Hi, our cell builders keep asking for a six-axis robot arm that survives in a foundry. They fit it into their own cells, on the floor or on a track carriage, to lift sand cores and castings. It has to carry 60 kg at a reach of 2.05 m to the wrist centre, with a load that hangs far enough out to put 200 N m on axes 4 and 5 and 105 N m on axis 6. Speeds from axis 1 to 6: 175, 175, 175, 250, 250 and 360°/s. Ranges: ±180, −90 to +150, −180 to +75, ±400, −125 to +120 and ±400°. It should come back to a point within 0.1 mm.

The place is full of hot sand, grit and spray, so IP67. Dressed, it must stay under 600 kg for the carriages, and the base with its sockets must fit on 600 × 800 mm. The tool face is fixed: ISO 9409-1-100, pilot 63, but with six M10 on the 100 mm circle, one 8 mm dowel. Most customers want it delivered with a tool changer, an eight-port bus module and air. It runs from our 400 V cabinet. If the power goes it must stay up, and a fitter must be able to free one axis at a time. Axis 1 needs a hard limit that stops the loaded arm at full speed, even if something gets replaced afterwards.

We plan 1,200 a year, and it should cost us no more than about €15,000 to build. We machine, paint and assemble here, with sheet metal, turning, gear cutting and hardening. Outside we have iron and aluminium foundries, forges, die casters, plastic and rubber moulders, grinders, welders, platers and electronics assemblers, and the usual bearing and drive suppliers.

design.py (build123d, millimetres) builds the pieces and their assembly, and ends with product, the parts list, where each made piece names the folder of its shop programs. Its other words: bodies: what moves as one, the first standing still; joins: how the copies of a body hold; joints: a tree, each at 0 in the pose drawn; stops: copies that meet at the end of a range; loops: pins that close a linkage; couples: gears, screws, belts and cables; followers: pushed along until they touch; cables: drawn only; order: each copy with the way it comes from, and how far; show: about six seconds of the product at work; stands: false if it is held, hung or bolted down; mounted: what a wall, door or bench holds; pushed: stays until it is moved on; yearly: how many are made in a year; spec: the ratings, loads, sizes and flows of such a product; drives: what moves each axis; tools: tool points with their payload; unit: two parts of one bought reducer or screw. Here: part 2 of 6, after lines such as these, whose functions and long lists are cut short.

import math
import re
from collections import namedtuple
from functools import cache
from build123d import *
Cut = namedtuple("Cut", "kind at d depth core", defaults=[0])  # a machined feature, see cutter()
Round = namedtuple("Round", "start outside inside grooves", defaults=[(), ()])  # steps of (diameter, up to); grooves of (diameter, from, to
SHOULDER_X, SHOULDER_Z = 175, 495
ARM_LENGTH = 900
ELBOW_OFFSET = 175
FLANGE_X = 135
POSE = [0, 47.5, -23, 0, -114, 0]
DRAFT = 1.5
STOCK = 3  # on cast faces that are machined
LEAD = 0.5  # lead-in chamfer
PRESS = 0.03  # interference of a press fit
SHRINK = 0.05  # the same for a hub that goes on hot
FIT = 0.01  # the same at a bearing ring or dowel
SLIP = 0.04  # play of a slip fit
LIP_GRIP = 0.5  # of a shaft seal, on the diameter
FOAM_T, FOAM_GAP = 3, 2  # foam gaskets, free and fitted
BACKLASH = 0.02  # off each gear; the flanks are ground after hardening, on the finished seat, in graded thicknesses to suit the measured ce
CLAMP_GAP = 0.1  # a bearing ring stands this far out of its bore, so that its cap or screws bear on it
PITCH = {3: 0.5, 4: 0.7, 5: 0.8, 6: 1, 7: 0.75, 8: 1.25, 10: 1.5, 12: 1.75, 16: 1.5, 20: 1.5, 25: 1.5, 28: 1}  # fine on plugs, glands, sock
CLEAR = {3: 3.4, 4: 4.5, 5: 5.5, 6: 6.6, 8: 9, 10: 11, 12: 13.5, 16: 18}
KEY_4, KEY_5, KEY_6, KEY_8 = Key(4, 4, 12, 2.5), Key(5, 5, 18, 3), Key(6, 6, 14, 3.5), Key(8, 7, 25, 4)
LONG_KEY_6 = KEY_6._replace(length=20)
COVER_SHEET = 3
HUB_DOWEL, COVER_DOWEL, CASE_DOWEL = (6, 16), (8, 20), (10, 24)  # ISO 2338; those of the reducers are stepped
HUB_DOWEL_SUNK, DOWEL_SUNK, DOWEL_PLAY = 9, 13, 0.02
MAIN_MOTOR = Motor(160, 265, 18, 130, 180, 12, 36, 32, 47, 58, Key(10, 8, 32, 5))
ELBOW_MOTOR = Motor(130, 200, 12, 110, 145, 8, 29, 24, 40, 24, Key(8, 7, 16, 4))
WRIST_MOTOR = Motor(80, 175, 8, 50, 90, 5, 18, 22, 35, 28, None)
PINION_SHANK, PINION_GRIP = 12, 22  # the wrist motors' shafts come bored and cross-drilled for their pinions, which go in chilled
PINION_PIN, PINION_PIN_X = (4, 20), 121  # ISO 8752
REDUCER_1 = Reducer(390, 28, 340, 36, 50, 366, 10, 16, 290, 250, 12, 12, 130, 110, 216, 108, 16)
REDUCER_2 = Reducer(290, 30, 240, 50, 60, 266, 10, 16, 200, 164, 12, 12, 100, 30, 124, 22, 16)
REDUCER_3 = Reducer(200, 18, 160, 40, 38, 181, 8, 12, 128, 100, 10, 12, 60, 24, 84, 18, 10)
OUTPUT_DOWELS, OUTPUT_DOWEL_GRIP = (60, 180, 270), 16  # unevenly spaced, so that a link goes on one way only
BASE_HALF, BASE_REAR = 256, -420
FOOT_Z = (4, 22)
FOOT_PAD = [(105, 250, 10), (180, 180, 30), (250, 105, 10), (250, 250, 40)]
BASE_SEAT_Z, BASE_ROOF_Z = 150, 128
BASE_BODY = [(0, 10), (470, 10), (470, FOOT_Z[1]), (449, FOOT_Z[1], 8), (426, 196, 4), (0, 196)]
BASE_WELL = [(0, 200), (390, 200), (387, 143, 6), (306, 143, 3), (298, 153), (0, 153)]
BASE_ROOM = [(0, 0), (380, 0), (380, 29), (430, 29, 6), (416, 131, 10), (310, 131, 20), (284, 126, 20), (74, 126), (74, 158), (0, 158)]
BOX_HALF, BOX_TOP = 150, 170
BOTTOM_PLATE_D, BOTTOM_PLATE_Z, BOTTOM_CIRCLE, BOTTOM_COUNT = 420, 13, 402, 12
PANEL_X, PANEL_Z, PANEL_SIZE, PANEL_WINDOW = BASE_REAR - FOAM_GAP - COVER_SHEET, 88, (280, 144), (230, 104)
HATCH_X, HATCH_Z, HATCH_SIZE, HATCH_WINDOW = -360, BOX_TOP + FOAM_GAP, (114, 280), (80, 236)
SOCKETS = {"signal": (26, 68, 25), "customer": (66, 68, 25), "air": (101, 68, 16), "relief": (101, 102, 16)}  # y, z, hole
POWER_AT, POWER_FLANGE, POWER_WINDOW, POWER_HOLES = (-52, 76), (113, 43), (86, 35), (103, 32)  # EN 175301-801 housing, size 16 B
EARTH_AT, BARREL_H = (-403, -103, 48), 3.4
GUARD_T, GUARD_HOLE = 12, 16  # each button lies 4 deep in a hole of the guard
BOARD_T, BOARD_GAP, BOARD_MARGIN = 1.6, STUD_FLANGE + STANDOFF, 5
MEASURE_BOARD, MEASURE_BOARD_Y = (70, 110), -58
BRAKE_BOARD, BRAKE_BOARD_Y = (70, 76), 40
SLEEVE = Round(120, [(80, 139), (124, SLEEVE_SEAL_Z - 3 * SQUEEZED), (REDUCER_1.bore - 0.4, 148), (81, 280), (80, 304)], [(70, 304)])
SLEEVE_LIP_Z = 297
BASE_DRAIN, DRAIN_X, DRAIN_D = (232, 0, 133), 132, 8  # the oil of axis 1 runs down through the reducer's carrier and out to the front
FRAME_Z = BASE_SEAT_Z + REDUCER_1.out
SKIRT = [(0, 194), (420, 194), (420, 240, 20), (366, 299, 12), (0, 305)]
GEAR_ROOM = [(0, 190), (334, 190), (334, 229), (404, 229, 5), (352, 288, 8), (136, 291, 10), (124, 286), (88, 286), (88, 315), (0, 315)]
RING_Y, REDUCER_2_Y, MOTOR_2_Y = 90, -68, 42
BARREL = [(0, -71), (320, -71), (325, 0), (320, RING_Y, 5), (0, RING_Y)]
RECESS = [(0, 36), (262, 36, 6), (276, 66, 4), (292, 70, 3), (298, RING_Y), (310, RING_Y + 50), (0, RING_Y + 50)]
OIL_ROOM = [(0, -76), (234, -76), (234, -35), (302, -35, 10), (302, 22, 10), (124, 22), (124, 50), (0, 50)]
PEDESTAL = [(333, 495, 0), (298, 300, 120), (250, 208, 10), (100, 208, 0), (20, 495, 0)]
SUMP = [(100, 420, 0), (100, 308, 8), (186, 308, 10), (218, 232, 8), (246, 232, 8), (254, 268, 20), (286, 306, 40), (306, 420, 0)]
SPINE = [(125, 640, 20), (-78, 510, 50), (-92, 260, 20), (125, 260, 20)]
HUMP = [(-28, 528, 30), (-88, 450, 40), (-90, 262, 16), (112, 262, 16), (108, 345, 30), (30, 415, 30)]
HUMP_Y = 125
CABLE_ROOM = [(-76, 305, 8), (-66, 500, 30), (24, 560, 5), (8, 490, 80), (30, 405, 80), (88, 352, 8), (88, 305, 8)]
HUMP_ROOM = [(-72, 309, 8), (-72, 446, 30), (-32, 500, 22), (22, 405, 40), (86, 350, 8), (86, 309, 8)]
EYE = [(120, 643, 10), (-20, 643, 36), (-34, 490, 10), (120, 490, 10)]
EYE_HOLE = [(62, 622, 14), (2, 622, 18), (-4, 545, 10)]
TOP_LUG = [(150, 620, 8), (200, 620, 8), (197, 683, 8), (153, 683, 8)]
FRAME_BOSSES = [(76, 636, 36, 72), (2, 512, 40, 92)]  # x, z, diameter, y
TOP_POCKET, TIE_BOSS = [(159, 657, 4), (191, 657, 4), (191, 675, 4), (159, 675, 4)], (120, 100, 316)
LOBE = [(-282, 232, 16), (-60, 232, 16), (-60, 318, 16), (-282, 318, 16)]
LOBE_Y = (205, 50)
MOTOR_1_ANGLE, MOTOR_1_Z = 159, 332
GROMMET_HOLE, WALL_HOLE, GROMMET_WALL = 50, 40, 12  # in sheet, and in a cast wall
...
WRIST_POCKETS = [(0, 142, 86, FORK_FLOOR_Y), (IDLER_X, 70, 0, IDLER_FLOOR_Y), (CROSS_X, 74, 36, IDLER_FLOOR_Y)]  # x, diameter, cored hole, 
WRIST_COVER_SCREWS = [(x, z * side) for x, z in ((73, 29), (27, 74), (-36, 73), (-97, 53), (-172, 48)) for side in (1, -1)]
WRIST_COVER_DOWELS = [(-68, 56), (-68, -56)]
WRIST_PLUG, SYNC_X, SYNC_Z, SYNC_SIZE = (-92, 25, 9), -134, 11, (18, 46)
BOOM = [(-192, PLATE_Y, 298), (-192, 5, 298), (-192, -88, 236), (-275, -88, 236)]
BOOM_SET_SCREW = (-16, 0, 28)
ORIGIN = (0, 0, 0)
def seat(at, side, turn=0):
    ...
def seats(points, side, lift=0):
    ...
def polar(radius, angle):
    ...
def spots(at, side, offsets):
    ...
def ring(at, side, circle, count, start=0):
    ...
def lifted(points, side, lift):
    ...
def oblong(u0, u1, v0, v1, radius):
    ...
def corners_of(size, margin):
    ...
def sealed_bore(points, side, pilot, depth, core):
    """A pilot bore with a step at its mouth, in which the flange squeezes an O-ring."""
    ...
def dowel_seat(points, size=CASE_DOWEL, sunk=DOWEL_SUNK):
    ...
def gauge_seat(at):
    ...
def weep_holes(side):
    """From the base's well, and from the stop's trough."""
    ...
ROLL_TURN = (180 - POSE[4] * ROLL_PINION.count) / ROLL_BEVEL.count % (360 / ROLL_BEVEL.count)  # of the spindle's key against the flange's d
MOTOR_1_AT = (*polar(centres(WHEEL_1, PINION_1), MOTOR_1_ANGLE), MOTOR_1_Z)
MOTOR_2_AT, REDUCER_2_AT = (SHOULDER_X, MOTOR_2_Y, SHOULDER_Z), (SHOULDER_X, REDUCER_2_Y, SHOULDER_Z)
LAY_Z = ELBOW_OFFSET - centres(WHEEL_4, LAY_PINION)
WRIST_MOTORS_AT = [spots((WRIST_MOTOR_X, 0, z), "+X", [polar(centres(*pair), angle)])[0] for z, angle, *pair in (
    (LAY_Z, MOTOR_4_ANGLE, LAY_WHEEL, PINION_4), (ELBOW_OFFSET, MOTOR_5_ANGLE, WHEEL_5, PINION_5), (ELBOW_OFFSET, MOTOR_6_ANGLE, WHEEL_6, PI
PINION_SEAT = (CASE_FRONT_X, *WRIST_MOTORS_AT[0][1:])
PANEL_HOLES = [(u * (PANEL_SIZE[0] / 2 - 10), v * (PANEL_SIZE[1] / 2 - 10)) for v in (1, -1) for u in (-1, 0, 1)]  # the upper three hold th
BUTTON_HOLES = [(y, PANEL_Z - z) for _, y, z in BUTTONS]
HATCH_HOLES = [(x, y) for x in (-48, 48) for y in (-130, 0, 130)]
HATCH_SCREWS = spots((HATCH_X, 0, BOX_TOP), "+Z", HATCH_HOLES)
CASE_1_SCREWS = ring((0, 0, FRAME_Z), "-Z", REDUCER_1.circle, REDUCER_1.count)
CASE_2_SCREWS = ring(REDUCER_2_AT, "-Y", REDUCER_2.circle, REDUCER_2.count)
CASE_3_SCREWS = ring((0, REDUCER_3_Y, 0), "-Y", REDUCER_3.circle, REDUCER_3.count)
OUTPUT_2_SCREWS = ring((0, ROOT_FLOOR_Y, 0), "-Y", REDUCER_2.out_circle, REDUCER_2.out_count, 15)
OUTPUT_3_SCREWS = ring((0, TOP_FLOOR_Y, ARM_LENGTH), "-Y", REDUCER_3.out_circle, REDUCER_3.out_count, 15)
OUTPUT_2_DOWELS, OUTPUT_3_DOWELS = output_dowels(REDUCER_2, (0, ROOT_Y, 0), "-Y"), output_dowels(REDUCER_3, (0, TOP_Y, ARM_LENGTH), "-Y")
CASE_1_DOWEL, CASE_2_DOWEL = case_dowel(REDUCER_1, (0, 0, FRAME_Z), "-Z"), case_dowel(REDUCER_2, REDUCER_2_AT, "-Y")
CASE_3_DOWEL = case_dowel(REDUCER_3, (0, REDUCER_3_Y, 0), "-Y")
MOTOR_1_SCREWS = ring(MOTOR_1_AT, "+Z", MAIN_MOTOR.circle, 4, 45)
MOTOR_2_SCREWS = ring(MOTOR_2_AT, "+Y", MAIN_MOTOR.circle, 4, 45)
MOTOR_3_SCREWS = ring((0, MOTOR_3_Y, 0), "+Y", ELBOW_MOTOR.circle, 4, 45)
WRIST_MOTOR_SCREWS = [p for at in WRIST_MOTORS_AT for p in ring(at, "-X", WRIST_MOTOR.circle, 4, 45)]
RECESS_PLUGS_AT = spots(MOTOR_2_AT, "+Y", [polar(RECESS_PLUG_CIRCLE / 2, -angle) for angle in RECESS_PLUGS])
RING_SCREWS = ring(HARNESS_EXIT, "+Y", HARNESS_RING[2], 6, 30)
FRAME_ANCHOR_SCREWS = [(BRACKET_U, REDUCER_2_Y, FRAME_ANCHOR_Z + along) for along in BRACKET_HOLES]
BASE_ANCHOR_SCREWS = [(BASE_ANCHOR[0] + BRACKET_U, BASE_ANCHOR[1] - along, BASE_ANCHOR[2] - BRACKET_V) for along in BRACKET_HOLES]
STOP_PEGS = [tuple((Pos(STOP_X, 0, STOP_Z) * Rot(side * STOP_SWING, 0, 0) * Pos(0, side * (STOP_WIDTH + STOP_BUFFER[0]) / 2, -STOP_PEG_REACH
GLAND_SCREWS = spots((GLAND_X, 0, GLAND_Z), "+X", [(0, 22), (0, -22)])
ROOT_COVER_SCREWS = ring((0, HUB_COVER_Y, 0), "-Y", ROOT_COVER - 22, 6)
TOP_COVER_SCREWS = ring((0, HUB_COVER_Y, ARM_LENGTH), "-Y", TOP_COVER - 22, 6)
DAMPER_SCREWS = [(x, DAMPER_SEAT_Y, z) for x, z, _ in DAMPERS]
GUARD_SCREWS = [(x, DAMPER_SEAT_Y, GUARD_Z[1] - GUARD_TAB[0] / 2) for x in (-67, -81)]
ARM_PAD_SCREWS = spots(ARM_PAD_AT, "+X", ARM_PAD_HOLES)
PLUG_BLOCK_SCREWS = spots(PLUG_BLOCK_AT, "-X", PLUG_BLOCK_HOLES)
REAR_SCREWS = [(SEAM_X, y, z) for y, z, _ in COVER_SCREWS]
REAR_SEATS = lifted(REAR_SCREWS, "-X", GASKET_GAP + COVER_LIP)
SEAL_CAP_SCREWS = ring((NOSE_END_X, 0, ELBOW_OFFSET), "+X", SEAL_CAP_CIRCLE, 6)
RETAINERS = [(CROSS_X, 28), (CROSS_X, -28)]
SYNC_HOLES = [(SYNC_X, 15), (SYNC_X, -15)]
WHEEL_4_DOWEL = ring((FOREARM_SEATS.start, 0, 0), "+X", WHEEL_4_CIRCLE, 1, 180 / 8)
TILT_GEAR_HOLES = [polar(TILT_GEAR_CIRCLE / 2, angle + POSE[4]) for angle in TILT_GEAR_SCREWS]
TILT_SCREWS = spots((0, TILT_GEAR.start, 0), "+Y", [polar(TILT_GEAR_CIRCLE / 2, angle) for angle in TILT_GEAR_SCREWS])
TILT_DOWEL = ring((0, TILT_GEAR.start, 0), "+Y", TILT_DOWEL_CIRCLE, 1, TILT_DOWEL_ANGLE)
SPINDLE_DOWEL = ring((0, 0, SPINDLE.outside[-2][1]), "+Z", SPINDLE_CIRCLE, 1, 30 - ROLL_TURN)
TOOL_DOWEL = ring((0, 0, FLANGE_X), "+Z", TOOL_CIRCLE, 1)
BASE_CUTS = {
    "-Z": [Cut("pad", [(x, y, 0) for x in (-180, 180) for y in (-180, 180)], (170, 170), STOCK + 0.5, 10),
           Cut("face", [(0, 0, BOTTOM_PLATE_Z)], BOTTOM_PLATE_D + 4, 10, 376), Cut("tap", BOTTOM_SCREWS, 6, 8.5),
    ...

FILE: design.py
FRAME_CUTS = {
    "-Z": [Cut("face", [(0, 0, FRAME_Z)], 430, 6, 330), *sealed_bore([(0, 0, FRAME_Z)], "-Z", REDUCER_1.pilot, 30, 332),
           Cut("bore", [(0, 0, SLEEVE_LIP_Z - 11)], 100, 11, 86), Cut("tap", CASE_1_SCREWS, 10, 20), dowel_seat(CASE_1_DOWEL),
           Cut("spot", [DRAIN_PLUG], 26, 5), Cut("tap", [DRAIN_PLUG], 16, 28)],
    "+Z": [Cut("pad", [MOTOR_1_AT], (168, 176), 6, 10), *sealed_bore([MOTOR_1_AT], "+Z", MAIN_MOTOR.pilot, 8, 120), Cut("tap", MOTOR_1_SCREWS, 12, 20),
           Cut("spot", [DECK_PLUG], 26, 4), Cut("pad", [TOP_PLUG], (70, 200), 9, 10), Cut("tap", [DECK_PLUG], 16, 18), Cut("tap", [TOP_PLUG], 16, 44)],
    "-Y": [Cut("face", [REDUCER_2_AT], 300, STOCK + 0.5, 230), *sealed_bore([REDUCER_2_AT], "-Y", REDUCER_2.pilot, 35, 232), Cut("tap", CASE_2_SCREWS, 10, 23),
           Cut("spot", [HARNESS_PORT], WALL_HOLE + 14, 2), Cut("bore", [HARNESS_PORT], WALL_HOLE, GROMMET_WALL + 2), dowel_seat(CASE_2_DOWEL),
           Cut("spot", FRAME_ANCHOR_SCREWS, 13, 2), Cut("drill", FRAME_ANCHOR_SCREWS, CLEAR[6], BRACKET_V - REDUCER_2_Y + 1)],
    "+Y": [Cut("face", [MOTOR_2_AT], 258, STOCK + 0.5, 120), *sealed_bore([MOTOR_2_AT], "+Y", MAIN_MOTOR.pilot, 8, 122), Cut("tap", MOTOR_2_SCREWS, 12, 20),
           Cut("tap", RECESS_PLUGS_AT, 16, 24), Cut("pad", [(14, HUMP_Y, 425)], (220, 206), STOCK + 0.5, 10), Cut("face", [FRAME_CAP_AT], FRAME_CAP_D + 2, STOCK + 0.5),
           Cut("tap", RING_SCREWS + [FRAME_CAP_AT], 6, 11), Cut("tap", [HUMP_PLUG], 16, 16)],
    "+X": [Cut("pad", [(STOP_X, 0, STOP_Z - 12)], (236, 84), 12, 10), Cut("tap", [(STOP_X, 0, STOP_Z)], 12, 21), Cut("bore", STOP_PEGS, STOP_PEG[0] - SHRINK, STOP_PEG_SUNK)]}
STOP_LUG_CUTS = {side: [Cut("bore", [(s * LUG_HALF, CRUSH_Z, LUG_T / 2)], CRUSH_D - 2 * SHRINK, CRUSH_SUNK)] for side, s in (("+X", 1), ("-X", -1))}
MOTOR_BOX_CUTS = {
    "-Z": [Cut("pad", [ORIGIN], (190, 190), 2.5, 10), Cut("drill", spots(ORIGIN, "-Z", MOTOR_BOX_SCREWS), CLEAR[5], 12)],
    "+Z": [Cut("pad", [(0, 0, MOTOR_BOX_H)], (190, 190), 2.5, 10), Cut("spot", spots((0, 0, MOTOR_BOX_FLOOR - 1), "+Z", MOTOR_BOX_SCREWS), 11, 2),
           Cut("tap", spots((0, 0, MOTOR_BOX_H), "+Z", MOTOR_LID_SCREWS), 5, 13)],
    "+X": [Cut("pad", [(GLAND_X, 0, MOTOR_BOX_H / 2)], (120, 104), 6, 10), Cut("tap", GLAND_SCREWS, 5, 12),
           Cut("drill", spots((GLAND_X, 0, GLAND_Z), "+X", [(GLAND_GAP / 2, 0), (-GLAND_GAP / 2, 0)]), 22, 30)]}
ARM_CUTS = {
    "+Y": [Cut("face", [(0, ROOT_Y, 0)], 300, STOCK + 0.5, 90), Cut("bore", [(0, ROOT_Y, 0)], REDUCER_2.spigot, 8, 92),
           Cut("face", [(0, TOP_Y, ARM_LENGTH)], 208, STOCK + 0.5, 50), Cut("bore", [(0, TOP_Y, ARM_LENGTH)], REDUCER_3.spigot, 8, 52),
           Cut("bore", OUTPUT_2_DOWELS, REDUCER_2.dowel - FIT, OUTPUT_DOWEL_GRIP), Cut("ream", OUTPUT_3_DOWELS, REDUCER_3.dowel - FIT, OUTPUT_DOWEL_GRIP + 1),
           *[gauge_seat((0, GAUGE_PAD_Y, z)) for z in GAUGE_PAD_Z], Cut("tap", [(0, GAUGE_PAD_Y, GAUGE_PAD_Z[0] - 13)] + GUARD_SCREWS, 5, 9),
           Cut("tap", DAMPER_SCREWS, 6, 13), Cut("pad", [(0, ARM_PARTING_Y - 2, -ARM_ROOT_R - 9)], (80, 22), 62, 10)],  # takes off the gate
    "-Y": [Cut("face", [(0, HUB_COVER_Y, 0)], ROOT_COVER + 12, STOCK + 0.5, ROOT_WELL - 4), Cut("face", [(0, HUB_COVER_Y, ARM_LENGTH)], TOP_COVER + 12, STOCK + 0.5, TOP_WELL - 4),
           Cut("spot", OUTPUT_2_SCREWS + OUTPUT_3_SCREWS, 22, 3), Cut("drill", OUTPUT_2_SCREWS, CLEAR[12], 30), Cut("drill", OUTPUT_3_SCREWS, CLEAR[10], 28),
           Cut("tap", ROOT_COVER_SCREWS + TOP_COVER_SCREWS, 6, 12)],
    "-X": [Cut("spot", RAIL_SCREWS, 50, 6), Cut("tap", RAIL_SCREWS, 8, 15)],
    "+X": [Cut("spot", [ARM_PAD_AT], 90, 4), Cut("tap", ARM_PAD_SCREWS, 5, 9)]}
HOUSING_CUTS = {
    "+X": [Cut("pad", [(CASE_FRONT_X, 10, 147)], (246, 305), STOCK + 0.5, 10),
           Cut("face", [(CASE_FLOOR_X, 0, z) for z in (ELBOW_OFFSET, LAY_Z)], 60, 3),
           Cut("bore", [(CASE_FLOOR_X, 0, ELBOW_OFFSET)], 28 - FIT, 8), Cut("bore", [(CASE_FLOOR_X, 0, LAY_Z)], 35 - 2 * FIT, 11),
           Cut("spot", [(CASE_FLOOR_X - 9, 0, ELBOW_OFFSET)], 22, 2), Cut("spot", [(CASE_FLOOR_X - 12, 0, LAY_Z)], 28, 2),
           Cut("tap", spots((CASE_FRONT_X, 0, 0), "+X", NOSE_SCREWS), 12, 28), Cut("ream", spots((CASE_FRONT_X, 0, 0), "+X", NOSE_DOWELS), 10 - FIT, 14),
           Cut("bore", [HARNESS_INLET], WALL_HOLE, GROMMET_WALL + 2)],
    "-X": [Cut("face", WRIST_MOTORS_AT, 108, STOCK + 0.5), *sealed_bore(WRIST_MOTORS_AT, "-X", WRIST_MOTOR.pilot, 6, 0),
           Cut("drill", lifted(WRIST_MOTORS_AT, "+X", 6), 24, 24), Cut("tap", WRIST_MOTOR_SCREWS, 5, 10), Cut("tap", REAR_SCREWS, 6, 13.6), Cut("tap", PLUG_BLOCK_SCREWS, 6, 12),
           Cut("spot", [EAR_SCREW], 28, 9), Cut("tap", [EAR_SCREW], 6, 12)],
    "-Y": [Cut("face", [(0, REDUCER_3_Y, 0)], 204, 8, 150), *sealed_bore([(0, REDUCER_3_Y, 0)], "-Y", REDUCER_3.pilot, 42, 150), Cut("tap", CASE_3_SCREWS, 8, 20),
           dowel_seat(CASE_3_DOWEL), gauge_seat((150, REDUCER_3_Y, 0)), Cut("spot", [CASE_LEVEL], 26, 3), Cut("tap", [CASE_LEVEL], 16, 13)],
    "+Y": [Cut("face", [(0, MOTOR_3_Y, 0)], 176, 8, 100), *sealed_bore([(0, MOTOR_3_Y, 0)], "+Y", ELBOW_MOTOR.pilot, 8, 102), Cut("tap", MOTOR_3_SCREWS, 8, 16), Cut("tap", ELBOW_PLUGS, 10, 27),
           Cut("pad", [(160, PLATE_Y, 205)], (126, 130), 6, 10), Cut("tap", PLATE_SCREWS, 8, 16), Cut("spot", [CUSTOMER_SOCKET, AIR_PORT], 34, 6),
           Cut("tap", [CUSTOMER_SOCKET], 20, 14), Cut("tap", [AIR_PORT], 16, 14)],  # air: M16 x 1.5
    "+Z": [Cut("pad", lifted([CASE_PLUG], "-X", 22), (84, 60), 10, 10), Cut("tap", [CASE_PLUG], 16, 22)]}
REAR_COVER_CUTS = {
    "+X": [Cut("pad", [(SEAM_X - GASKET_GAP, 50, 77)], (330, 440), STOCK + 0.5, 10), Cut("drill", lifted(REAR_SCREWS, "-X", GASKET_GAP), CLEAR[6], COVER_LIP + 2)],
    "-X": [Cut("spot", REAR_SEATS, *COVER_SEAT), Cut("spot", [EAR_POCKET], *EAR_SEAT), Cut("drill", [EAR_POCKET], CLEAR[6], COVER_WALL + 1)],
    "-Y": [Cut("drill", lifted([COVER_LUG_HOLE], "-Y", 16), 16, 22)]}
NOSE_CUTS = {
    "-X": [Cut("pad", [(CASE_FRONT_X, 10, 138)], (240, 310), STOCK + 0.5, 10), Cut("bore", [(CASE_FRONT_X, 0, LAY_Z)], 35 - 2 * FIT, 11), Cut("spot", [(CASE_FRONT_X + 12, 0, LAY_Z)], 28, 2),
           Cut("drill", spots((CASE_FRONT_X, 0, 0), "+X", NOSE_SCREWS), CLEAR[12], 25), Cut("ream", spots((CASE_FRONT_X, 0, 0), "+X", NOSE_DOWELS), 10.05, 12),
           Cut("bore", [PINION_SEAT], PINION_BEARING[1] - 2 * FIT, PINION_BEARING[2]), Cut("spot", lifted([PINION_SEAT], "+X", PINION_BEARING[2] + 1), 21, 2),
           Cut("bore", [(CASE_FRONT_X, 0, ELBOW_OFFSET)], REAR_BEARING[1] - PRESS, REAR_SHOULDER_X + 0.5 - CASE_FRONT_X, NOSE_THROAT - 2),
           Cut("drill", [(CASE_FRONT_X, *CASE_DRAIN[1:])], CLEAR[12], 6)],
    "+X": [Cut("face", [(NOSE_END_X - CLAMP_GAP, 0, ELBOW_OFFSET)], 190, STOCK + 0.5, 132), *sealed_bore([(NOSE_END_X, 0, ELBOW_OFFSET)], "+X", 150 + SLIP, 20, 134),
           Cut("tap", SEAL_CAP_SCREWS, 6, 15), Cut("spot", spots((NOSE_FLANGE_X - 2, 0, 0), "+X", NOSE_SCREWS), 21, 3),
           Cut("spot", [CASE_DRAIN], 26, 3), Cut("tap", [CASE_DRAIN], 16, 16)],
    "+Z": [Cut("pad", [(320, 0, HOLDER_Z)], (130, 80), 7, 10), Cut("tap", [(x, 0, HOLDER_Z) for x in HOLDER_SCREWS], 8, 14)],
    "-Y": [Cut("pad", lifted([NOSE_CLIP], "+X", 10), (130, 80), 7, 10), Cut("tap", [NOSE_CLIP], 6, 12), gauge_seat((355, *NOSE_CLIP[1:]))]}
FOREARM_CUTS = {
    "+X": [Cut("pad", [(JOINT_X, 0, 0)], (226, 178), 5, 10), Cut("face", [(JOINT_X - JOINT_RECESS[1], 0, 0)], *JOINT_RECESS, 46),
           Cut("bore", [(JOINT_X - JOINT_RECESS[1], 0, 0)], 55 - FIT, JOINT_X - JOINT_RECESS[1] - TUBE_BEARINGS[1], 46),
           Cut("drill", spots((JOINT_X, 0, 0), "+X", JOINT_SCREWS), CLEAR[8], 26), Cut("ream", spots((JOINT_X, 0, 0), "+X", JOINT_DOWELS), 10 - FIT, 14)],
    **{side: [Cut("pad", [(JOINT_X - JOINT_FLANGE[0] - 11, y, z) for y in (-74, 74)], (22, 90), 25, 10)] for side, z in (("+Z", 53), ("-Z", -53))}}
FORK_CUTS = {
    "-X": [Cut("pad", [(FORK_X, 0, 0)], (244, 184), 6, 10), Cut("bore", [(FORK_X, 0, 0)], 106, 2.4, 88),
           Cut("tap", spots((FORK_X, 0, 0), "+X", JOINT_SCREWS), 8, 18), Cut("ream", spots((FORK_X, 0, 0), "+X", JOINT_DOWELS), 10.05, 12)],
    **{side: [Cut("pad", [(-52, s * FORK_Y, 0)], (310, 204), STOCK + 0.5, 10),
              *[Cut("face", [(x, s * floor, 0)], d, FORK_Y - floor + 0.5, core) for x, d, core, floor in WRIST_POCKETS],
              Cut("bore", [(0, s * FORK_FLOOR_Y, 0)], TILT_BEARING[1] - PRESS, FORK_FLOOR_Y - TILT_SHIM_Y, 86), Cut("bore", [(0, s * TILT_SHIM_Y, 0)], TILT_SEAL_D, 12.5, 86),
              Cut("spot", [(x, s * CROSS_FLOOR_Y, z) for x, z in RETAINERS], 14, 4),
              Cut("bore", [(CROSS_X, s * IDLER_FLOOR_Y, 0)], CROSS_BEARING.outer - FIT, IDLER_FLOOR_Y - CROSS_CUPS[0], 36), Cut("face", [(CROSS_X, s * 37, 0)], 43, 10, 36),
              Cut("bore", [(IDLER_X, s * IDLER_FLOOR_Y, 0)], IDLER_BEARING[0] - PRESS, IDLER_FLOOR_Y - IDLER_PIN.start), Cut("tap", [(x, s * CROSS_FLOOR_Y, z) for x, z in RETAINERS], 5, 12),
              dowel_seat([(x, s * FORK_Y, z) for x, z in WRIST_COVER_DOWELS], COVER_DOWEL),
              Cut("tap", [(x, s * FORK_Y, z) for x, z in WRIST_COVER_SCREWS], 5, 13)] for side, s in (("+Y", 1), ("-Y", -1))}}
WRIST_COVER_CUTS = {
    "-Z": [Cut("pad", [(-50, 0, 0)], (300, 200), 2.5, 10), Cut("bore", [(IDLER_X, 0, 0)], IDLER_BEARING[0] + DOWEL_PLAY, IDLER_SEAT),
           Cut("ream", spots(ORIGIN, "+Z", WRIST_COVER_DOWELS), COVER_DOWEL[0] + DOWEL_PLAY, 6.5)],
    "+Z": [Cut("spot", spots((0, 0, 5), "+Z", WRIST_COVER_SCREWS), 20, 10), Cut("drill", spots((0, 0, 5), "+Z", WRIST_COVER_SCREWS), CLEAR[5], 5.5),
           Cut("spot", [WRIST_PLUG], 22, 5), Cut("tap", [WRIST_PLUG], 10, 12), Cut("tap", spots((0, 0, SYNC_Z), "+Z", SYNC_HOLES), 4, 6.2)]}
TILT_CUTS = {
    "+X": [Cut("face", [(TILT_SEAM_X, 0, 0)], 126, 5, 90), Cut("bore", [(TILT_SEAM_X, 0, 0)], TILT_MOUTH, 30, 92), Cut("tap", ring((TILT_SEAM_X, 0, 0), "+X", FLANGE_CAP_CIRCLE, 6, 30), 5, 13)],
    "+Y": [Cut("face", [(0, TILT_Y, 0)], 106, 5), Cut("bore", [(0, TILT_Y, 0)], TILT_BEARING[0], 3), Cut("bore", [(0, 59, 0)], TAIL_BEARING.outer, 22),
           Cut("tap", TILT_SCREWS[1:-1], 8, 14), Cut("tap", [TILT_SCREWS[0], TILT_SCREWS[-1]], 8, 18), dowel_seat(TILT_DOWEL, HUB_DOWEL, HUB_DOWEL_SUNK)],
    "-Y": [Cut("face", [(0, -TILT_Y, 0)], 106, 5, 46), Cut("bore", [(0, -TILT_Y, 0)], TILT_BEARING[0], 3, 46), Cut("bore", [(0, -59, 0)], ROLL_PORT, 28, 46),
           Cut("tap", ring((0, -59, 0), "-Y", TRUNNION_CIRCLE, 6, 30), 5, 14), gauge_seat((72, -TILT_R, 0))]}
BOOM_CUTS = {"+Y": [Cut("tap", BOOM[:1], 8, 16)]}
BOOM_SLEEVE_CUTS = {"-X": [Cut("tap", [BOOM_SET_SCREW], 6, 11)]}
WHEEL_1_CUTS = {"+Z": [Cut("drill", ring((0, 0, 270), "+Z", WHEEL_1_CIRCLE, 6), CLEAR[6], 9)]}
WHEEL_4_CUTS = {"-Z": [Cut("spot", ring((0, 0, 195), "+Z", WHEEL_4_CIRCLE, 8), 11, 7.5), Cut("drill", ring((0, 0, 195), "+Z", WHEEL_4_CIRCLE, 8), CLEAR[6], 10),
                       Cut("ream", ring((0, 0, WHEEL_4.start), "+Z", WHEEL_4_CIRCLE, 1, 180 / 8), HUB_DOWEL[0] + 0.05, 17)]}
SEAL_CAP_CUTS = {"+Z": [Cut("spot", ring((0, 0, 397), "+Z", SEAL_CAP_CIRCLE, 6), 11, 7.5), Cut("drill", ring((0, 0, 397), "+Z", SEAL_CAP_CIRCLE, 6), CLEAR[6], 12.5)]}
PINION_CUTS = {"+X": [Cut("drill", [(PINION_SHANK / 2, 0, PINION_PIN_X)], PINION_PIN[0], PINION_SHANK)]}
TUBE_NUT_CUTS = {side: [Cut("drill", lifted([(0, 0, TUBE_NUT_HOLES_X)], side, TUBE_NUT.outside[1][0] / 2), 3, 1.5)] for side in ("+X", "-X", "+Y", "-Y")}  # for a pin spanner
CROSS_SHAFT_CUTS = {"-Z": [Cut("tap", [(0, 0, CROSS_SHAFT.start)], 6, 17)]}
END_WASHER_CUTS = {"+Z": [Cut("drill", [(0, 0, TILT_BEVEL.front)], CLEAR[6], 6)]}
TILT_GEAR_CUTS = {"+Z": [Cut("face", [(0, 0, WHEEL_DISH_Y)], WHEEL_DISH, 4), Cut("face", [(0, 0, TILT_GEAR_WELL[1])], TILT_GEAR_WELL[0], WHEEL_DISH_Y - TILT_GEAR_WELL[1] + 0.5),
                         *[Cut(kind, spots((0, 0, TILT_GEAR_SEAT_Y), "+Z", TILT_GEAR_HOLES), d, depth) for kind, d, depth in (("spot", 15, 6), ("drill", CLEAR[8], 38.5))]],
                  "-Z": [Cut("ream", ring((0, 0, TILT_GEAR.start), "+Z", TILT_DOWEL_CIRCLE, 1, TILT_DOWEL_ANGLE + POSE[4]), HUB_DOWEL[0] + 0.05, 8)]}
CARTRIDGE_CUTS = {"+Z": [Cut("drill", ring((0, 0, TILT_END_X - CLAMP_GAP), "+Z", FLANGE_CAP_CIRCLE, 6, 30), CLEAR[5], 23.5)]}
TRUNNION_CUTS = {"+Z": [Cut("spot", ring((0, 0, 81), "+Z", TRUNNION_CIRCLE, 6, 30), 9.5, 7.5), Cut("drill", ring((0, 0, 81), "+Z", TRUNNION_CIRCLE, 6, 30), CLEAR[5], 22.5)]}
SPINDLE_CUTS = {"+Z": [Cut("tap", ring((0, 0, 104.9), "+Z", SPINDLE_CIRCLE, 6, -ROLL_TURN), 8, 12.5), dowel_seat(SPINDLE_DOWEL, HUB_DOWEL, HUB_DOWEL_SUNK)]}
FLANGE_CAP_CUTS = {"+Z": [Cut("spot", ring((0, 0, 111), "+Z", FLANGE_CAP_CIRCLE, 6, 30), 9.5, 6), Cut("drill", ring((0, 0, 111), "+Z", FLANGE_CAP_CIRCLE, 6, 30), CLEAR[5], 6.5)]}

TOOL_FLANGE_CUTS = {"+Z": [Cut("spot", ring((0, 0, 120), "+Z", SPINDLE_CIRCLE, 6), 14, 9.5), Cut("drill", ring((0, 0, 120), "+Z", SPINDLE_CIRCLE, 6), CLEAR[8], 15.5),
                           Cut("tap", ring((0, 0, FLANGE_X), "+Z", TOOL_CIRCLE, 6, 30), 10, 20), Cut("ream", TOOL_DOWEL, COVER_DOWEL[0], 10)],
                    "-Z": [Cut("ream", ring((0, 0, TILT_END_X), "+Z", SPINDLE_CIRCLE, 1, 30), HUB_DOWEL[0] + DOWEL_PLAY, 8)]}

# ======== What is drilled in jigs ========
# Each axis has a gauge seat in both of its links; at the axis's zero the two lie in one plane with it. But for that on the lower arm's pad
BASE_JIG = {"+X": [Cut("tap", [BASE_DRAIN], 16, 14), Cut("drill", [BASE_DRAIN], DRAIN_D, BASE_DRAIN[0] - DRAIN_X + 2)], "+Y": weep_holes(1),
            "-Y": [*weep_holes(-1), gauge_seat((0, -215, 166))]}
FRAME_JIG = {"-Y": [gauge_seat((0, -210, 212))], "+Z": [gauge_seat((SHOULDER_X, 45, TOP_PLUG[2]))], "+Y": [Cut("tap", [TIE_BOSS], 8, 14)]}
ARM_JIG = {"+X": [gauge_seat((ARM_TOP_R, ARM_PARTING_Y, ARM_LENGTH))], "+Y": [Cut("tap", [ARM_CLIP], 6, 12)]}
FOREARM_JIG = {"-X": [Cut("tap", ring((FOREARM_SEATS.start, 0, 0), "+X", WHEEL_4_CIRCLE, 8), 6, 14), dowel_seat(WHEEL_4_DOWEL, HUB_DOWEL, HUB_DOWEL_SUNK)],
               "-Y": [gauge_seat((424, -66, 0))]}
STOP_LUG_JIG = {"+Y": [Cut("drill", [(0, STOP_LUG_Z, LUG_T / 2 + SHEAR_SCREW[0] - LUG_X)], CLEAR[6], STOP_LUG_Z - TROUGH_Z + 1)]}
CRUSH_TUBE_JIG = {"+X": [Cut("drill", [(CRUSH_D / 2, 0, CRUSH_HOLE_AT)], CRUSH_HOLE, CRUSH_D + 1)]}
TOOL_FLANGE_JIG = {"-X": [gauge_seat((-62.5, 0, 127))]}


# ======== Features ========
def outline(corners):
    """A polygon with a radius at each corner that names one."""
    with BuildSketch() as sketch:
        points = [c[:2] for c in corners]
        clockwise = sum(a[0] * b[1] - a[1] * b[0] for a, b in zip(points, points[1:] + points[:1])) < 0
        Polygon(*(points[::-1] if clockwise else points), align=None)
        for corner in corners:
            if len(corner) > 2 and corner[2]:
                fillet(sketch.vertices().sort_by_distance((*corner[:2], 0))[0], corner[2])
    return sketch.sketch


def disc(u, v, d):
    with BuildSketch() as sketch:
        with Locations((u, v)):
            Circle(d / 2)
    return sketch.sketch


def link_outline(r0, r1, length):
    """Two circles, the second one above the first, and their tangents."""
    lean = math.degrees(math.asin((r0 - r1) / length))
    (x0, y0), (x1, y1) = polar(r0, lean), polar(r1, lean)
    with BuildSketch() as sketch:
        with BuildLine():
            ThreePointArc((-x0, y0), (0, -r0), (x0, y0))
            Line((x0, y0), (x1, length + y1))
            ThreePointArc((x1, length + y1), (0, length + r1), (-x1, length + y1))
            Line((-x1, length + y1), (-x0, y0))
        make_face()
    return sketch.sketch


def round_end(radius, u, v0, v1):
    """A circle about the origin, drawn out along its tangents to an edge at u from v0 to v1."""
    way = math.copysign(1, u)
    low, high = (polar(radius, math.degrees(math.atan2(v, u) + s * way * math.acos(radius / math.hypot(u, v)))) for v, s in ((v0, -1), (v1, 1)))
    with BuildSketch() as sketch:
        with BuildLine():
            corners = [low, (u, v0), (u, v1), high][::int(way)]
            Polyline(*corners)
            ThreePointArc(corners[-1], (-way * radius, 0), corners[0])
        make_face()
    return sketch.sketch


def revolved(profile, at=ORIGIN, side="+Z"):
    with BuildPart() as body:
        with BuildSketch(Plane.XZ):
            add(outline([(d / 2, *rest) for d, *rest in profile]))
        revolve(axis=Axis.Z)
    return body.part.moved(seat(at, side))


def tube(outer, inner, z0, z1, at=ORIGIN, side="+Z"):
    return revolved([(inner, z0), (outer, z0), (outer, z1), (inner, z1)], at, side)


def prism(shape, axis, start, end):
    """An outline in (y, z), (x, z) or (x, y), drawn straight along X, Y or Z."""
    plane = {"X": Plane.YZ.offset(start), "Y": Plane.XZ.offset(-end), "Z": Plane.XY.offset(start)}[axis]
    with BuildPart() as body:
        with BuildSketch(plane):
            add(outline(shape) if isinstance(shape, list) else shape)
        extrude(amount=end - start)
    return body.part


def drafted(shape, axis, start, parting, end, edge=0, draft=DRAFT):
    """The same with draft both ways from the parting, and a radius round the ends."""
    plane = {"X": Plane.YZ.offset(parting), "Y": Plane.XZ.offset(-parting), "Z": Plane.XY.offset(parting)}[axis]
    heights = (parting - start, end - parting) if axis == "Y" else (end - parting, parting - start)
    with BuildPart() as body:
        for height, flipped in zip(heights, (False, True)):
            if height:
                with BuildPart() as half:
                    extrude(outline(shape) if isinstance(shape, list) else shape, amount=height, taper=draft)
                    if edge:
                        fillet(half.faces().sort_by(Axis.Z)[-1].edges(), edge)
                    if flipped:
                        mirror(about=Plane.XY, mode=Mode.REPLACE)
    return body.part.moved(Location(plane))


def faceted(facets, x0, x1, inset=0):
    """What lies between x0 and x1 behind all the facets."""
    with BuildPart() as body:
        with Locations(((x0 + x1) / 2, 0, 0)):
            Box(x1 - x0, 800, 800)
        for point, normal in facets:
            split(bisect_by=Plane(point, z_dir=normal).offset(-inset), keep=Keep.BOTTOM)
    return body.part


def off_plane(edges, *levels):
    """The edges that don't lie in one of the planes x = level."""
    return [e for e in edges if not any(abs((e @ 0).X - x) + abs((e @ 1).X - x) < 0.01 for x in levels)]


def pilot_depth(cut):
    """How deep the drill goes ahead of a tap or reamer."""
    return cut.depth + (2 * PITCH[cut.d] if cut.kind == "tap" else 0.6)


def pilot_d(cut):
    return round(cut.d - PITCH[cut.d], 2) if cut.kind == "tap" else round(cut.d) - (0.3 if cut.d > 7 else 0.1)


def cutter(cut):
    """What one feature takes away, with its level at z = 0.

    pad, face and spot clear the stock above their level: a rectangle with corners of radius core, a circle, a screw seat.
    bore, drill, tap and ream go down from it. Inside core, a face or bore is hollow already.
    """
    d, depth = cut.d, cut.depth
    if cut.kind == "pad":
        return prism(oblong(-d[0] / 2, d[0] / 2, -d[1] / 2, d[1] / 2, cut.core), "Z", 0, depth)
    if cut.kind in ("face", "spot"):
        return tube(d, 0, 0, depth)
    if cut.kind == "bore":
        return revolved([(0, 0.5), (d + 2 * LEAD + 1, 0.5), (d, -LEAD), (d, -depth), (0, -depth)])
    if cut.kind == "drill":
        return revolved([(0, 0.5), (d, 0.5), (d, -depth), (0, -depth - 0.3 * d)])
    small, deep = pilot_d(cut), pilot_depth(cut)
    return revolved([(0, 0.5), (d, 0.5), (d, -depth), (small, -depth), (small, -deep), (0, -deep - 0.3 * small)])


def machine(sides):
    for side, cuts in sides.items():
        for cut in cuts:
            tool = cutter(cut)
            add([tool.moved(place) for place in seats(cut.at, side)], mode=Mode.SUBTRACT)


def contour(start, steps, way):
    """The corners of a stepped outside (way 1) or bore (way -1), with a chamfer on each edge that stands out."""
    points, levels = [], [start] + [z for _, z in steps]
    for k, (d, z1) in enumerate(steps):
        z0 = levels[k]
        drops = [way * (d - steps[n][0]) if 0 <= n < len(steps) else math.inf for n in (k - 1, k + 1)]
        points += [(d - way * 2 * LEAD, z0), (d, z0 + LEAD)] if drops[0] > 3 * LEAD else [(d, z0)]
        points += [(d, z1 - LEAD), (d - way * 2 * LEAD, z1)] if drops[1] > 3 * LEAD else [(d, z1)]
    return points


def turned(shape):
    end = shape.outside[-1][1]
    bore = contour(shape.start, shape.inside, -1) if shape.inside else [(0, shape.start), (0, end)]
    with BuildPart() as body:
        add(revolved(contour(shape.start, shape.outside, 1) + bore[::-1]))
        for d, z0, z1 in shape.grooves:
            add(tube(d + 10, d, z0, z1), mode=Mode.SUBTRACT)
    return body.part


def flank(module, count, shift=0, backlash=BACKLASH, addendum=1):
    """(radius, half the tooth's angle in degrees) at the root, and at three places up a 20 degree involute."""
    pitch = module * count / 2
    base, root, tip = pitch * math.cos(math.radians(20)), pitch + (shift - 1.25) * module, pitch + (shift + addendum) * module

    def involute(r):
        angle = math.acos(min(1, base / r))
        return math.tan(angle) - angle

    half = (module * (math.pi / 2 + 2 * shift * math.tan(math.radians(20))) - backlash) / (2 * pitch) + involute(pitch)
    foot = max(base, root)
    return [(r, math.degrees(half - involute(r))) for r in (root, foot, 0.55 * foot + 0.45 * tip, tip)]


def hob(teeth):
    points = flank(teeth.module, teeth.count, teeth.shift, BACKLASH + teeth.thinned)
    root, tip, step = points[0][0], points[-1][0], 360 / teeth.count
    rise, fall = ([polar(r, way * angle) for r, angle in points] for way in (-1, 1))
    with BuildLine(mode=Mode.PRIVATE) as tooth:
        for foot, *curve in (rise, fall):
            ThreePointArc(*curve)
            if math.dist(foot, curve[0]) > 0.001:
                Line(foot, curve[0])
        ThreePointArc(rise[-1], (tip, 0), fall[-1])
        ThreePointArc(fall[0], polar(root, step / 2), polar(root, step - points[0][1]))
    rim = Wire([edge.rotate(Axis.Z, k * step) for k in range(teeth.count) for edge in tooth.edges()])
    add(tube(2 * tip + 2, 2 * root - 0.1, teeth.start, teeth.end), mode=Mode.SUBTRACT)
    extrude(Pos(0, 0, teeth.start) * Face(rim, [Wire.make_circle(root - 0.05)]), amount=teeth.end - teeth.start, dir=(0, 0, 1))


def key_plane(key, d, z):
    """The floor of a keyway on the +x side of a shaft."""
    return Plane((d / 2 - key.sunk, 0, z), x_dir=(0, 0, 1), z_dir=(1, 0, 0))


def key_top(key, d):
    return d / 2 + key.height - key.sunk + 0.3


def key_seat(key, d, z):
    with BuildSketch(key_plane(key, d, z)) as slot:
        SlotOverall(key.length, key.width)
    extrude(slot.sketch, amount=key.height, mode=Mode.SUBTRACT)


def keyway(key, d, z0, z1):
    add(prism(oblong(0, key_top(key, d), -key.width / 2, key.width / 2, 0), "Z", z0, z1), mode=Mode.SUBTRACT)


def holes(points, d):
    with Locations(*points):
        Circle(d / 2, mode=Mode.SUBTRACT)


# Keys on their shafts: key, shaft diameter, place along it. Each hub is also pressed or clamped tight enough to carry the peak torque without its key
LAY_KEY, CROSS_KEY, SPINDLE_KEY, ROLL_KEY = (KEY_5, 17, 174), (KEY_5, 17, 33.4), (KEY_8, 25, 34.5), (LONG_KEY_6, 19, 91)
CENTRAL_KEYS, TUBE_KEYS = [(KEY_4, 12, 138), (KEY_4, 12, 795)], [(KEY_6, 32, 159), (KEY_6, 32, 768.3)]


# ======== Base ========
def trough_outline(grow):
    wide, long = (size / 2 + grow for size in TROUGH)
    return oblong(LUG_X - wide, LUG_X + wide, -long, long, 8)


@cache
def base_outside():
    with BuildPart() as base:
        add(drafted(oblong(-BASE_HALF, BASE_HALF, -BASE_HALF, BASE_HALF, 45), "Z", FOOT_Z[0], *FOOT_Z, edge=5))
        with PolarLocations(0, 4):
            add(drafted(FOOT_PAD, "Z", -STOCK, FOOT_Z[0], FOOT_Z[0], draft=10))
        add(revolved(BASE_BODY))
        add(drafted(oblong(BASE_REAR - 6, -120, -BOX_HALF, BOX_HALF, 8), "Z", FOOT_Z[0], FOOT_Z[0], BOX_TOP + STOCK, edge=3))
        add(revolved(BASE_WELL), mode=Mode.SUBTRACT)
        add(drafted(trough_outline(-2), "Z", TROUGH_Z + 2, BOX_TOP + STOCK, BOX_TOP + STOCK), mode=Mode.SUBTRACT)
        add(drafted(oblong(212, BASE_DRAIN[0] + 6, -19, 19, 5), "Z", FOOT_Z[1], FOOT_Z[1], BASE_DRAIN[2] + 18, edge=2))  # the drain plug's boss
    return base.part


@cache
def base_room():
    with BuildPart() as room:
        add(prism(oblong(BASE_REAR + 17, -150, 13 - BOX_HALF, BOX_HALF - 13, 12), "Z", 14, BOX_TOP - 9))
        add([tube(436, 0, 0, BOX_TOP), *[tube(20, 0, -17, 0, at) for at in HATCH_SCREWS]], mode=Mode.SUBTRACT)  # bosses keep the cover's holes blind
        add(revolved(BASE_ROOM))
        add(prism(oblong(20 - BOX_HALF, BOX_HALF - 20, 32, 122, 12), "X", -260, -140))
        add(prism(oblong(-PANEL_WINDOW[0] / 2, PANEL_WINDOW[0] / 2, PANEL_Z - PANEL_WINDOW[1] / 2, PANEL_Z + PANEL_WINDOW[1] / 2, 12), "X", BASE_REAR - 12, BASE_REAR + 30))
        add(prism(oblong(HATCH_X - HATCH_WINDOW[0] / 2, HATCH_X + HATCH_WINDOW[0] / 2, -HATCH_WINDOW[1] / 2, HATCH_WINDOW[1] / 2, 6), "Z", BOX_TOP - 20, BOX_TOP + 10))
        x, y, z = EARTH_AT
        add(prism(oblong(y - 10, y + 10, 0, z + 7, 6), "X", x - 2, x + 18), mode=Mode.SUBTRACT)  # the earth screw's post
        add(prism(oblong(-13, 13, BASE_DRAIN[2] - 16, BASE_SEAT_Z, 4), "X", DRAIN_X - 14, BASE_DRAIN[0]), mode=Mode.SUBTRACT)  # the drain's rib
        add([prism(trough_outline(TROUGH_WALL + 2), "Z", TROUGH_Z - TROUGH_WALL, BOX_TOP), tube(20, 0, -19, 0, SHEAR_SCREW)], mode=Mode.SUBTRACT)
        add(prism(ANCHOR_POST, "Z", BASE_ANCHOR_SCREWS[0][2] - 2, BASE_SEAT_Z), mode=Mode.SUBTRACT)
    return room.part


def make_base():
    with BuildPart() as base:
        add(base_outside())
        add(base_room(), mode=Mode.SUBTRACT)
        machine(BASE_CUTS)
        machine(BASE_JIG)
    return base.part


def round_plate(d, bore, circle, start=0, count=6, thick=COVER_SHEET):
    with BuildPart() as plate:
        with BuildSketch():
            Circle(d / 2)
            holes(ring(ORIGIN, "+Z", circle, count, start), CLEAR[6])
            if bore:
                Circle(bore / 2, mode=Mode.SUBTRACT)
        extrude(amount=thick)
    return plate.part


def make_bottom_plate():
    return round_plate(BOTTOM_PLATE_D, 0, BOTTOM_CIRCLE, count=BOTTOM_COUNT)


def make_bottom_gasket():
    return round_plate(BOTTOM_PLATE_D, BASE_ROOM[1][0], BOTTOM_CIRCLE, count=BOTTOM_COUNT, thick=FOAM_T)


def make_connector_plate():
    with BuildPart() as plate:
        with BuildSketch():
            RectangleRounded(*PANEL_SIZE, 8)
            holes(PANEL_HOLES, CLEAR[6])
            holes(BUTTON_HOLES, 7.2)
            for y, z, d in SOCKETS.values():
                holes([(y, PANEL_Z - z)], d + 0.3)
            with Locations((POWER_AT[0], PANEL_Z - POWER_AT[1])):
                RectangleRounded(*POWER_WINDOW, 3, mode=Mode.SUBTRACT)
                holes(corners_of(POWER_HOLES, 0), CLEAR[4])
        extrude(amount=COVER_SHEET)
    return plate.part


def make_button_guard():
    (wide, top), (last, level), low = (size / 2 for size in PANEL_SIZE), BUTTON_HOLES[-1], PANEL_HOLES[-1][1] + 12
    half = [(wide, -top, 8), (wide, low, 8), (last + 22, low, 6), (last + 13, level + 15, 8)]
    with BuildPart() as guard:
        with BuildSketch():
            add(outline(half + [(-u, *rest) for u, *rest in half[::-1]]))
            holes(PANEL_HOLES[3:], CLEAR[6])
            holes(BUTTON_HOLES, GUARD_HOLE)
        extrude(amount=GUARD_T)
    return guard.part


def make_board_cover():
    with BuildPart() as cover:
        with BuildSketch():
            RectangleRounded(*HATCH_SIZE, 8)
            holes(HATCH_HOLES, CLEAR[6])
        extrude(amount=COVER_SHEET)
    return cover.part


def gasket(rim, window, screw_holes, d, thick):
    with BuildPart() as seal:
        with BuildSketch():
            add(rim)
            add(window, mode=Mode.SUBTRACT)
            holes(screw_holes, d)
        extrude(amount=thick)
    return seal.part


def make_panel_gasket():
    return gasket(RectangleRounded(*PANEL_SIZE, 8), RectangleRounded(*PANEL_WINDOW, 12), PANEL_HOLES, CLEAR[6], FOAM_T)


def make_hatch_gasket():
    return gasket(RectangleRounded(*HATCH_SIZE, 8), RectangleRounded(*HATCH_WINDOW, 6), HATCH_HOLES, CLEAR[6], FOAM_T)


def bare_board(size):
    with BuildPart() as board:
        with BuildSketch():
            Rectangle(*size)
            holes(corners_of(size, BOARD_MARGIN), 3.2)
        extrude(amount=BOARD_T)
    return board.part


def make_measurement_board():
    return bare_board(MEASURE_BOARD)


def make_brake_board():
    return bare_board(BRAKE_BOARD)


def make_cable_sleeve():
    return turned(SLEEVE)


# ======== Frame ========
@cache
def frame_outside():
    axis, (mx, my, _) = (SHOULDER_X, 0, SHOULDER_Z), MOTOR_1_AT
    with BuildPart() as frame:
        add(revolved(SKIRT))
        add(drafted(oblong(-230, 230, SKIRT[0][1] + 0.5, 320, 0), "Y", -220, 0, 220, draft=1.1), mode=Mode.INTERSECT)  # draft on its underside
        add(revolved(BARREL, axis, "+Y"))
        add(drafted([(u, v, r or 14) for u, v, r in PEDESTAL], "Y", -70, 0, 82, edge=7))
        add(drafted(SPINE, "Y", -69, 0, 70, edge=16))
        add(drafted(HUMP, "Y", 0, 0, HUMP_Y + STOCK, edge=6))
        add(drafted(TOP_LUG, "Y", -28, 0, 86, edge=4))
        add(drafted(TOP_POCKET, "Y", 72, 87, 87, draft=6), mode=Mode.SUBTRACT)
        add(drafted(disc(*TIE_BOSS[::2], 28), "Y", 60, 60, TIE_BOSS[1], edge=3))
        add(drafted(EYE, "Y", -14, 0, 14, edge=6))
        for way in (1, -1):
            add(drafted(EYE_HOLE, "Y", *sorted((0, 16 * way, 16 * way)), draft=6), mode=Mode.SUBTRACT)
        for x, z, d, y in FRAME_BOSSES:
            add(drafted(disc(x, z, d + 4), "Y", -20, 0, y, edge=4))
            add(drafted(disc(x, z, d - 16), "Y", y, y, y + 2, draft=10))
        add(revolved(RECESS, axis, "+Y"), mode=Mode.SUBTRACT)
        add(drafted(oblong(SHOULDER_X - 84, SHOULDER_X + 84, SHOULDER_Z - 84, SHOULDER_Z + 84, 16), "Y", 30, 30, MOTOR_2_Y + STOCK, draft=5))
        for x, _, z in RECESS_PLUGS_AT:
            add(drafted(disc(x, z, 40), "Y", 30, 30, MOTOR_2_Y + STOCK, draft=5))
        add(drafted(LOBE, "Y", -LOBE_Y[1], 0, LOBE_Y[0], edge=9))
        add(drafted(oblong(mx - 83, mx + 83, 280, MOTOR_1_Z + 5.5, 7), "Y", my - 86, 0, my + 84))  # the seat of motor 1
        add(drafted(oblong(232, STOP_X + 5, STOP_Z - 44, STOP_Z + 24, 6), "Y", -106, 0, 106, edge=3))  # the stop pin's pad
        add([drafted(oblong(*lug, 5), "Y", LUG_Y, -60, -60, edge=2) for lug in FRAME_LUGS])
    return frame.part


@cache
def frame_room():
    mx, my, _ = MOTOR_1_AT
    with BuildPart() as room:
        add(revolved(GEAR_ROOM))
        add(prism(oblong(mx - 80, -78, 12 - LOBE_Y[1], LOBE_Y[0] - 11, 14), "Z", 247, 302))
        add(tube(122, 0, -40, 10, MOTOR_1_AT))
        add(prism(CABLE_ROOM, "Y", -56, 58))
        add(prism(HUMP_ROOM, "Y", 40, HUMP_Y - 17))
        add(tube(GROMMET_HOLE + 10, 0, -30, 8, HARNESS_EXIT, "+Y"))
        add(revolved(OIL_ROOM, (SHOULDER_X, 0, SHOULDER_Z), "+Y"))
        add(prism(SUMP, "Y", -31, 18))
        add([tube(26, 0, -31, 0, at, "+Y") for at in MOTOR_2_SCREWS], mode=Mode.SUBTRACT)  # bosses keep the motor's holes out of the oil
        with BuildPart():  # under the barrel the sump is as wide as the pedestal
            add(prism(SUMP, "Y", -57, 69))
            add(tube(326, 0, -80, 80, (SHOULDER_X, 0, SHOULDER_Z), "+Y"), mode=Mode.SUBTRACT)
        add([tube(26, 0, -35, 0, (STOP_X, 0, STOP_Z), "+X"), *[tube(48, 0, -44, 0, at, "+X") for at in STOP_PEGS]], mode=Mode.SUBTRACT)  # and these the stop's
        with BuildPart(mode=Mode.SUBTRACT):  # a rib reaches over the sleeve and carries the harness
            add(prism(ANCHOR_RIB, "Y", -60, BRACKET_V))
            add(tube(88, 0, 290, 308), mode=Mode.SUBTRACT)
    return room.part


def make_frame():
    with BuildPart() as frame:
        add(frame_outside())
        add(frame_room(), mode=Mode.SUBTRACT)
        machine(FRAME_CUTS)
        machine(FRAME_JIG)
    return frame.part


def make_axis_1_wheel():
    with BuildPart() as wheel:
        add(turned(WHEEL_1_BLANK))
        hob(WHEEL_1)
        machine(WHEEL_1_CUTS)
    return wheel.part


def keyed_wheel(blank, teeth, key):
    with BuildPart() as wheel:
        add(turned(blank))
        hob(teeth)
        keyway(key, blank.inside[0][0], blank.start, blank.inside[0][1])
    return wheel.part


def make_axis_1_pinion():
    return keyed_wheel(PINION_1_BLANK, PINION_1, MAIN_MOTOR.key)


def make_stop_pin():
    with BuildPart() as pin:
        with BuildSketch():
            half = STOP_WIDTH / 2
            add(outline([(-half, 0), (-half, -STOP_LENGTH, 3), (half, -STOP_LENGTH, 3), (half, 0)]))
            Circle(half)
            holes([ORIGIN], PIVOT_HOLE)
        extrude(amount=STOP_T)
    return pin.part


def make_stop_peg():
    return turned(Round(0, [STOP_PEG]))


def make_stop_buffer():
    return tube(STOP_BUFFER[0], STOP_PEG[0] - 2 * LIP_GRIP, 0, STOP_BUFFER[1])


def stop_lug_outline():
    knee = STOP_LUG_TOP / 2 + (STOP_LUG_Z - STOP_KNEE_Z) * math.tan(math.radians(STOP_SWING))
    half = [(LUG_HALF, TROUGH_Z, 2), (LUG_HALF, LUG_SHOULDER_Z, 2), (knee, LUG_SHOULDER_Z, 3), (knee, STOP_KNEE_Z, 3), (STOP_LUG_TOP / 2, STOP_LUG_Z, 3)]
    return outline(half + [(-x, *rest) for x, *rest in half[::-1]])


def make_stop_lug():
    """Built flat as it is cut from the plate, y up."""
    with BuildPart() as lug:
        extrude(stop_lug_outline(), amount=LUG_T)
        machine(STOP_LUG_CUTS)
        machine(STOP_LUG_JIG)
    return lug.part


def make_crush_tube():
    with BuildPart() as crush_tube:
        add(tube(CRUSH_D, CRUSH_D - 2 * CRUSH_WALL, 0, CRUSH_LENGTH))
        machine(CRUSH_TUBE_JIG)
    return crush_tube.part


def harness_bracket(hole):
    """A stem through the harness block, with a foot that takes the pull of the loop; y runs along the harness from the block's end."""
    wide, foot, top = BRACKET_WIDTH / 2, BRACKET_FOOT[0] / 2, BRACKET_HOLES[1] + BRACKET_WIDTH / 2
    half = [(foot, -BRACKET_FOOT[1], 1), (foot, 0, 1), (wide, 0), (wide, top, 3)]
    with BuildPart() as bracket:
        with BuildSketch():
            add(outline(half + [(-x, *rest) for x, *rest in half[::-1]]))
            holes([(0, y) for y in BRACKET_HOLES], hole)
        extrude(amount=BRACKET_T)
    return bracket.part


def make_base_bracket():
    return harness_bracket(CLEAR[6])


def make_frame_bracket():
    return harness_bracket(6)


def block_outline(grow=0):
    with BuildSketch() as sketch:
        Circle(BLOCK_D / 2 + grow)
        with Locations((0, BLOCK_FLAT - grow)):
            Rectangle(BLOCK_D, BLOCK_D, align=(Align.CENTER, Align.MAX), mode=Mode.SUBTRACT)
        fillet(sketch.vertices(), 6 + grow)
    return sketch.sketch


def make_harness_block():
    """A steel tie squeezes it onto the cables and the bracket. The slits that let the cables in are left out"""
    with BuildPart() as block:
        with BuildSketch():
            add(block_outline())
            for u, v, d in HARNESS_LANES:
                holes([(u, v)], d)
            with Locations((BRACKET_U, BRACKET_V + BRACKET_T / 2)):
                Rectangle(BRACKET_WIDTH - LIP_GRIP, BRACKET_T - LIP_GRIP, mode=Mode.SUBTRACT)
        extrude(amount=BLOCK_H)
    return block.part


def make_harness_ring():
    return round_plate(*HARNESS_RING, start=30)


def make_frame_cap():
    with BuildPart() as cap:
        with BuildSketch():
            Circle(FRAME_CAP_D / 2)
            holes([ORIGIN], CLEAR[6])
        extrude(amount=COVER_SHEET)
    return cap.part


def motor_outline(motor, grow=0):
    """A square with a notch at each corner for the flange screws."""
    with BuildSketch() as sketch:
        Rectangle(motor.square + 2 * grow, motor.square + 2 * grow)
        holes(corners_of((motor.square, motor.square), 0), 2 * (motor.notch - grow))
        fillet(sketch.vertices(), motor.square / 32)
    return sketch.sketch


@cache
def motor_box_outside():
    return drafted(motor_outline(MAIN_MOTOR, 2), "Z", -2, -2, MOTOR_BOX_H + 2)


MOTOR_BOX_RIBS = [oblong(-80, MOTOR_LID_SCREWS[-1][0] + 8, -8, 8, 7), oblong(GLAND_X - 18, 80, -6, 6, 3)]  # behind a screw of the lid, and those of the gland plate


@cache
def motor_box_room():
    with BuildPart() as room:
        add(revolved([(0, -6), (60, -6), (60, MOTOR_BOX_FLOOR), (MOTOR_BOX_BORE - 6, MOTOR_BOX_FLOOR, 6), (MOTOR_BOX_BORE, MOTOR_BOX_H + 6), (0, MOTOR_BOX_H + 6)]))
        add([prism(rib, "Z", 0, MOTOR_BOX_H + 2) for rib in MOTOR_BOX_RIBS], mode=Mode.SUBTRACT)
    return room.part


def make_motor_box():
    with BuildPart() as box:
        add(motor_box_outside())
        add(motor_box_room(), mode=Mode.SUBTRACT)
        machine(MOTOR_BOX_CUTS)
    return box.part


def make_motor_lid():
    with BuildPart() as lid:
        with BuildSketch():
            add(motor_outline(MAIN_MOTOR))
            holes(MOTOR_LID_SCREWS, CLEAR[5])
        extrude(amount=MOTOR_LID_T)
    return lid.part
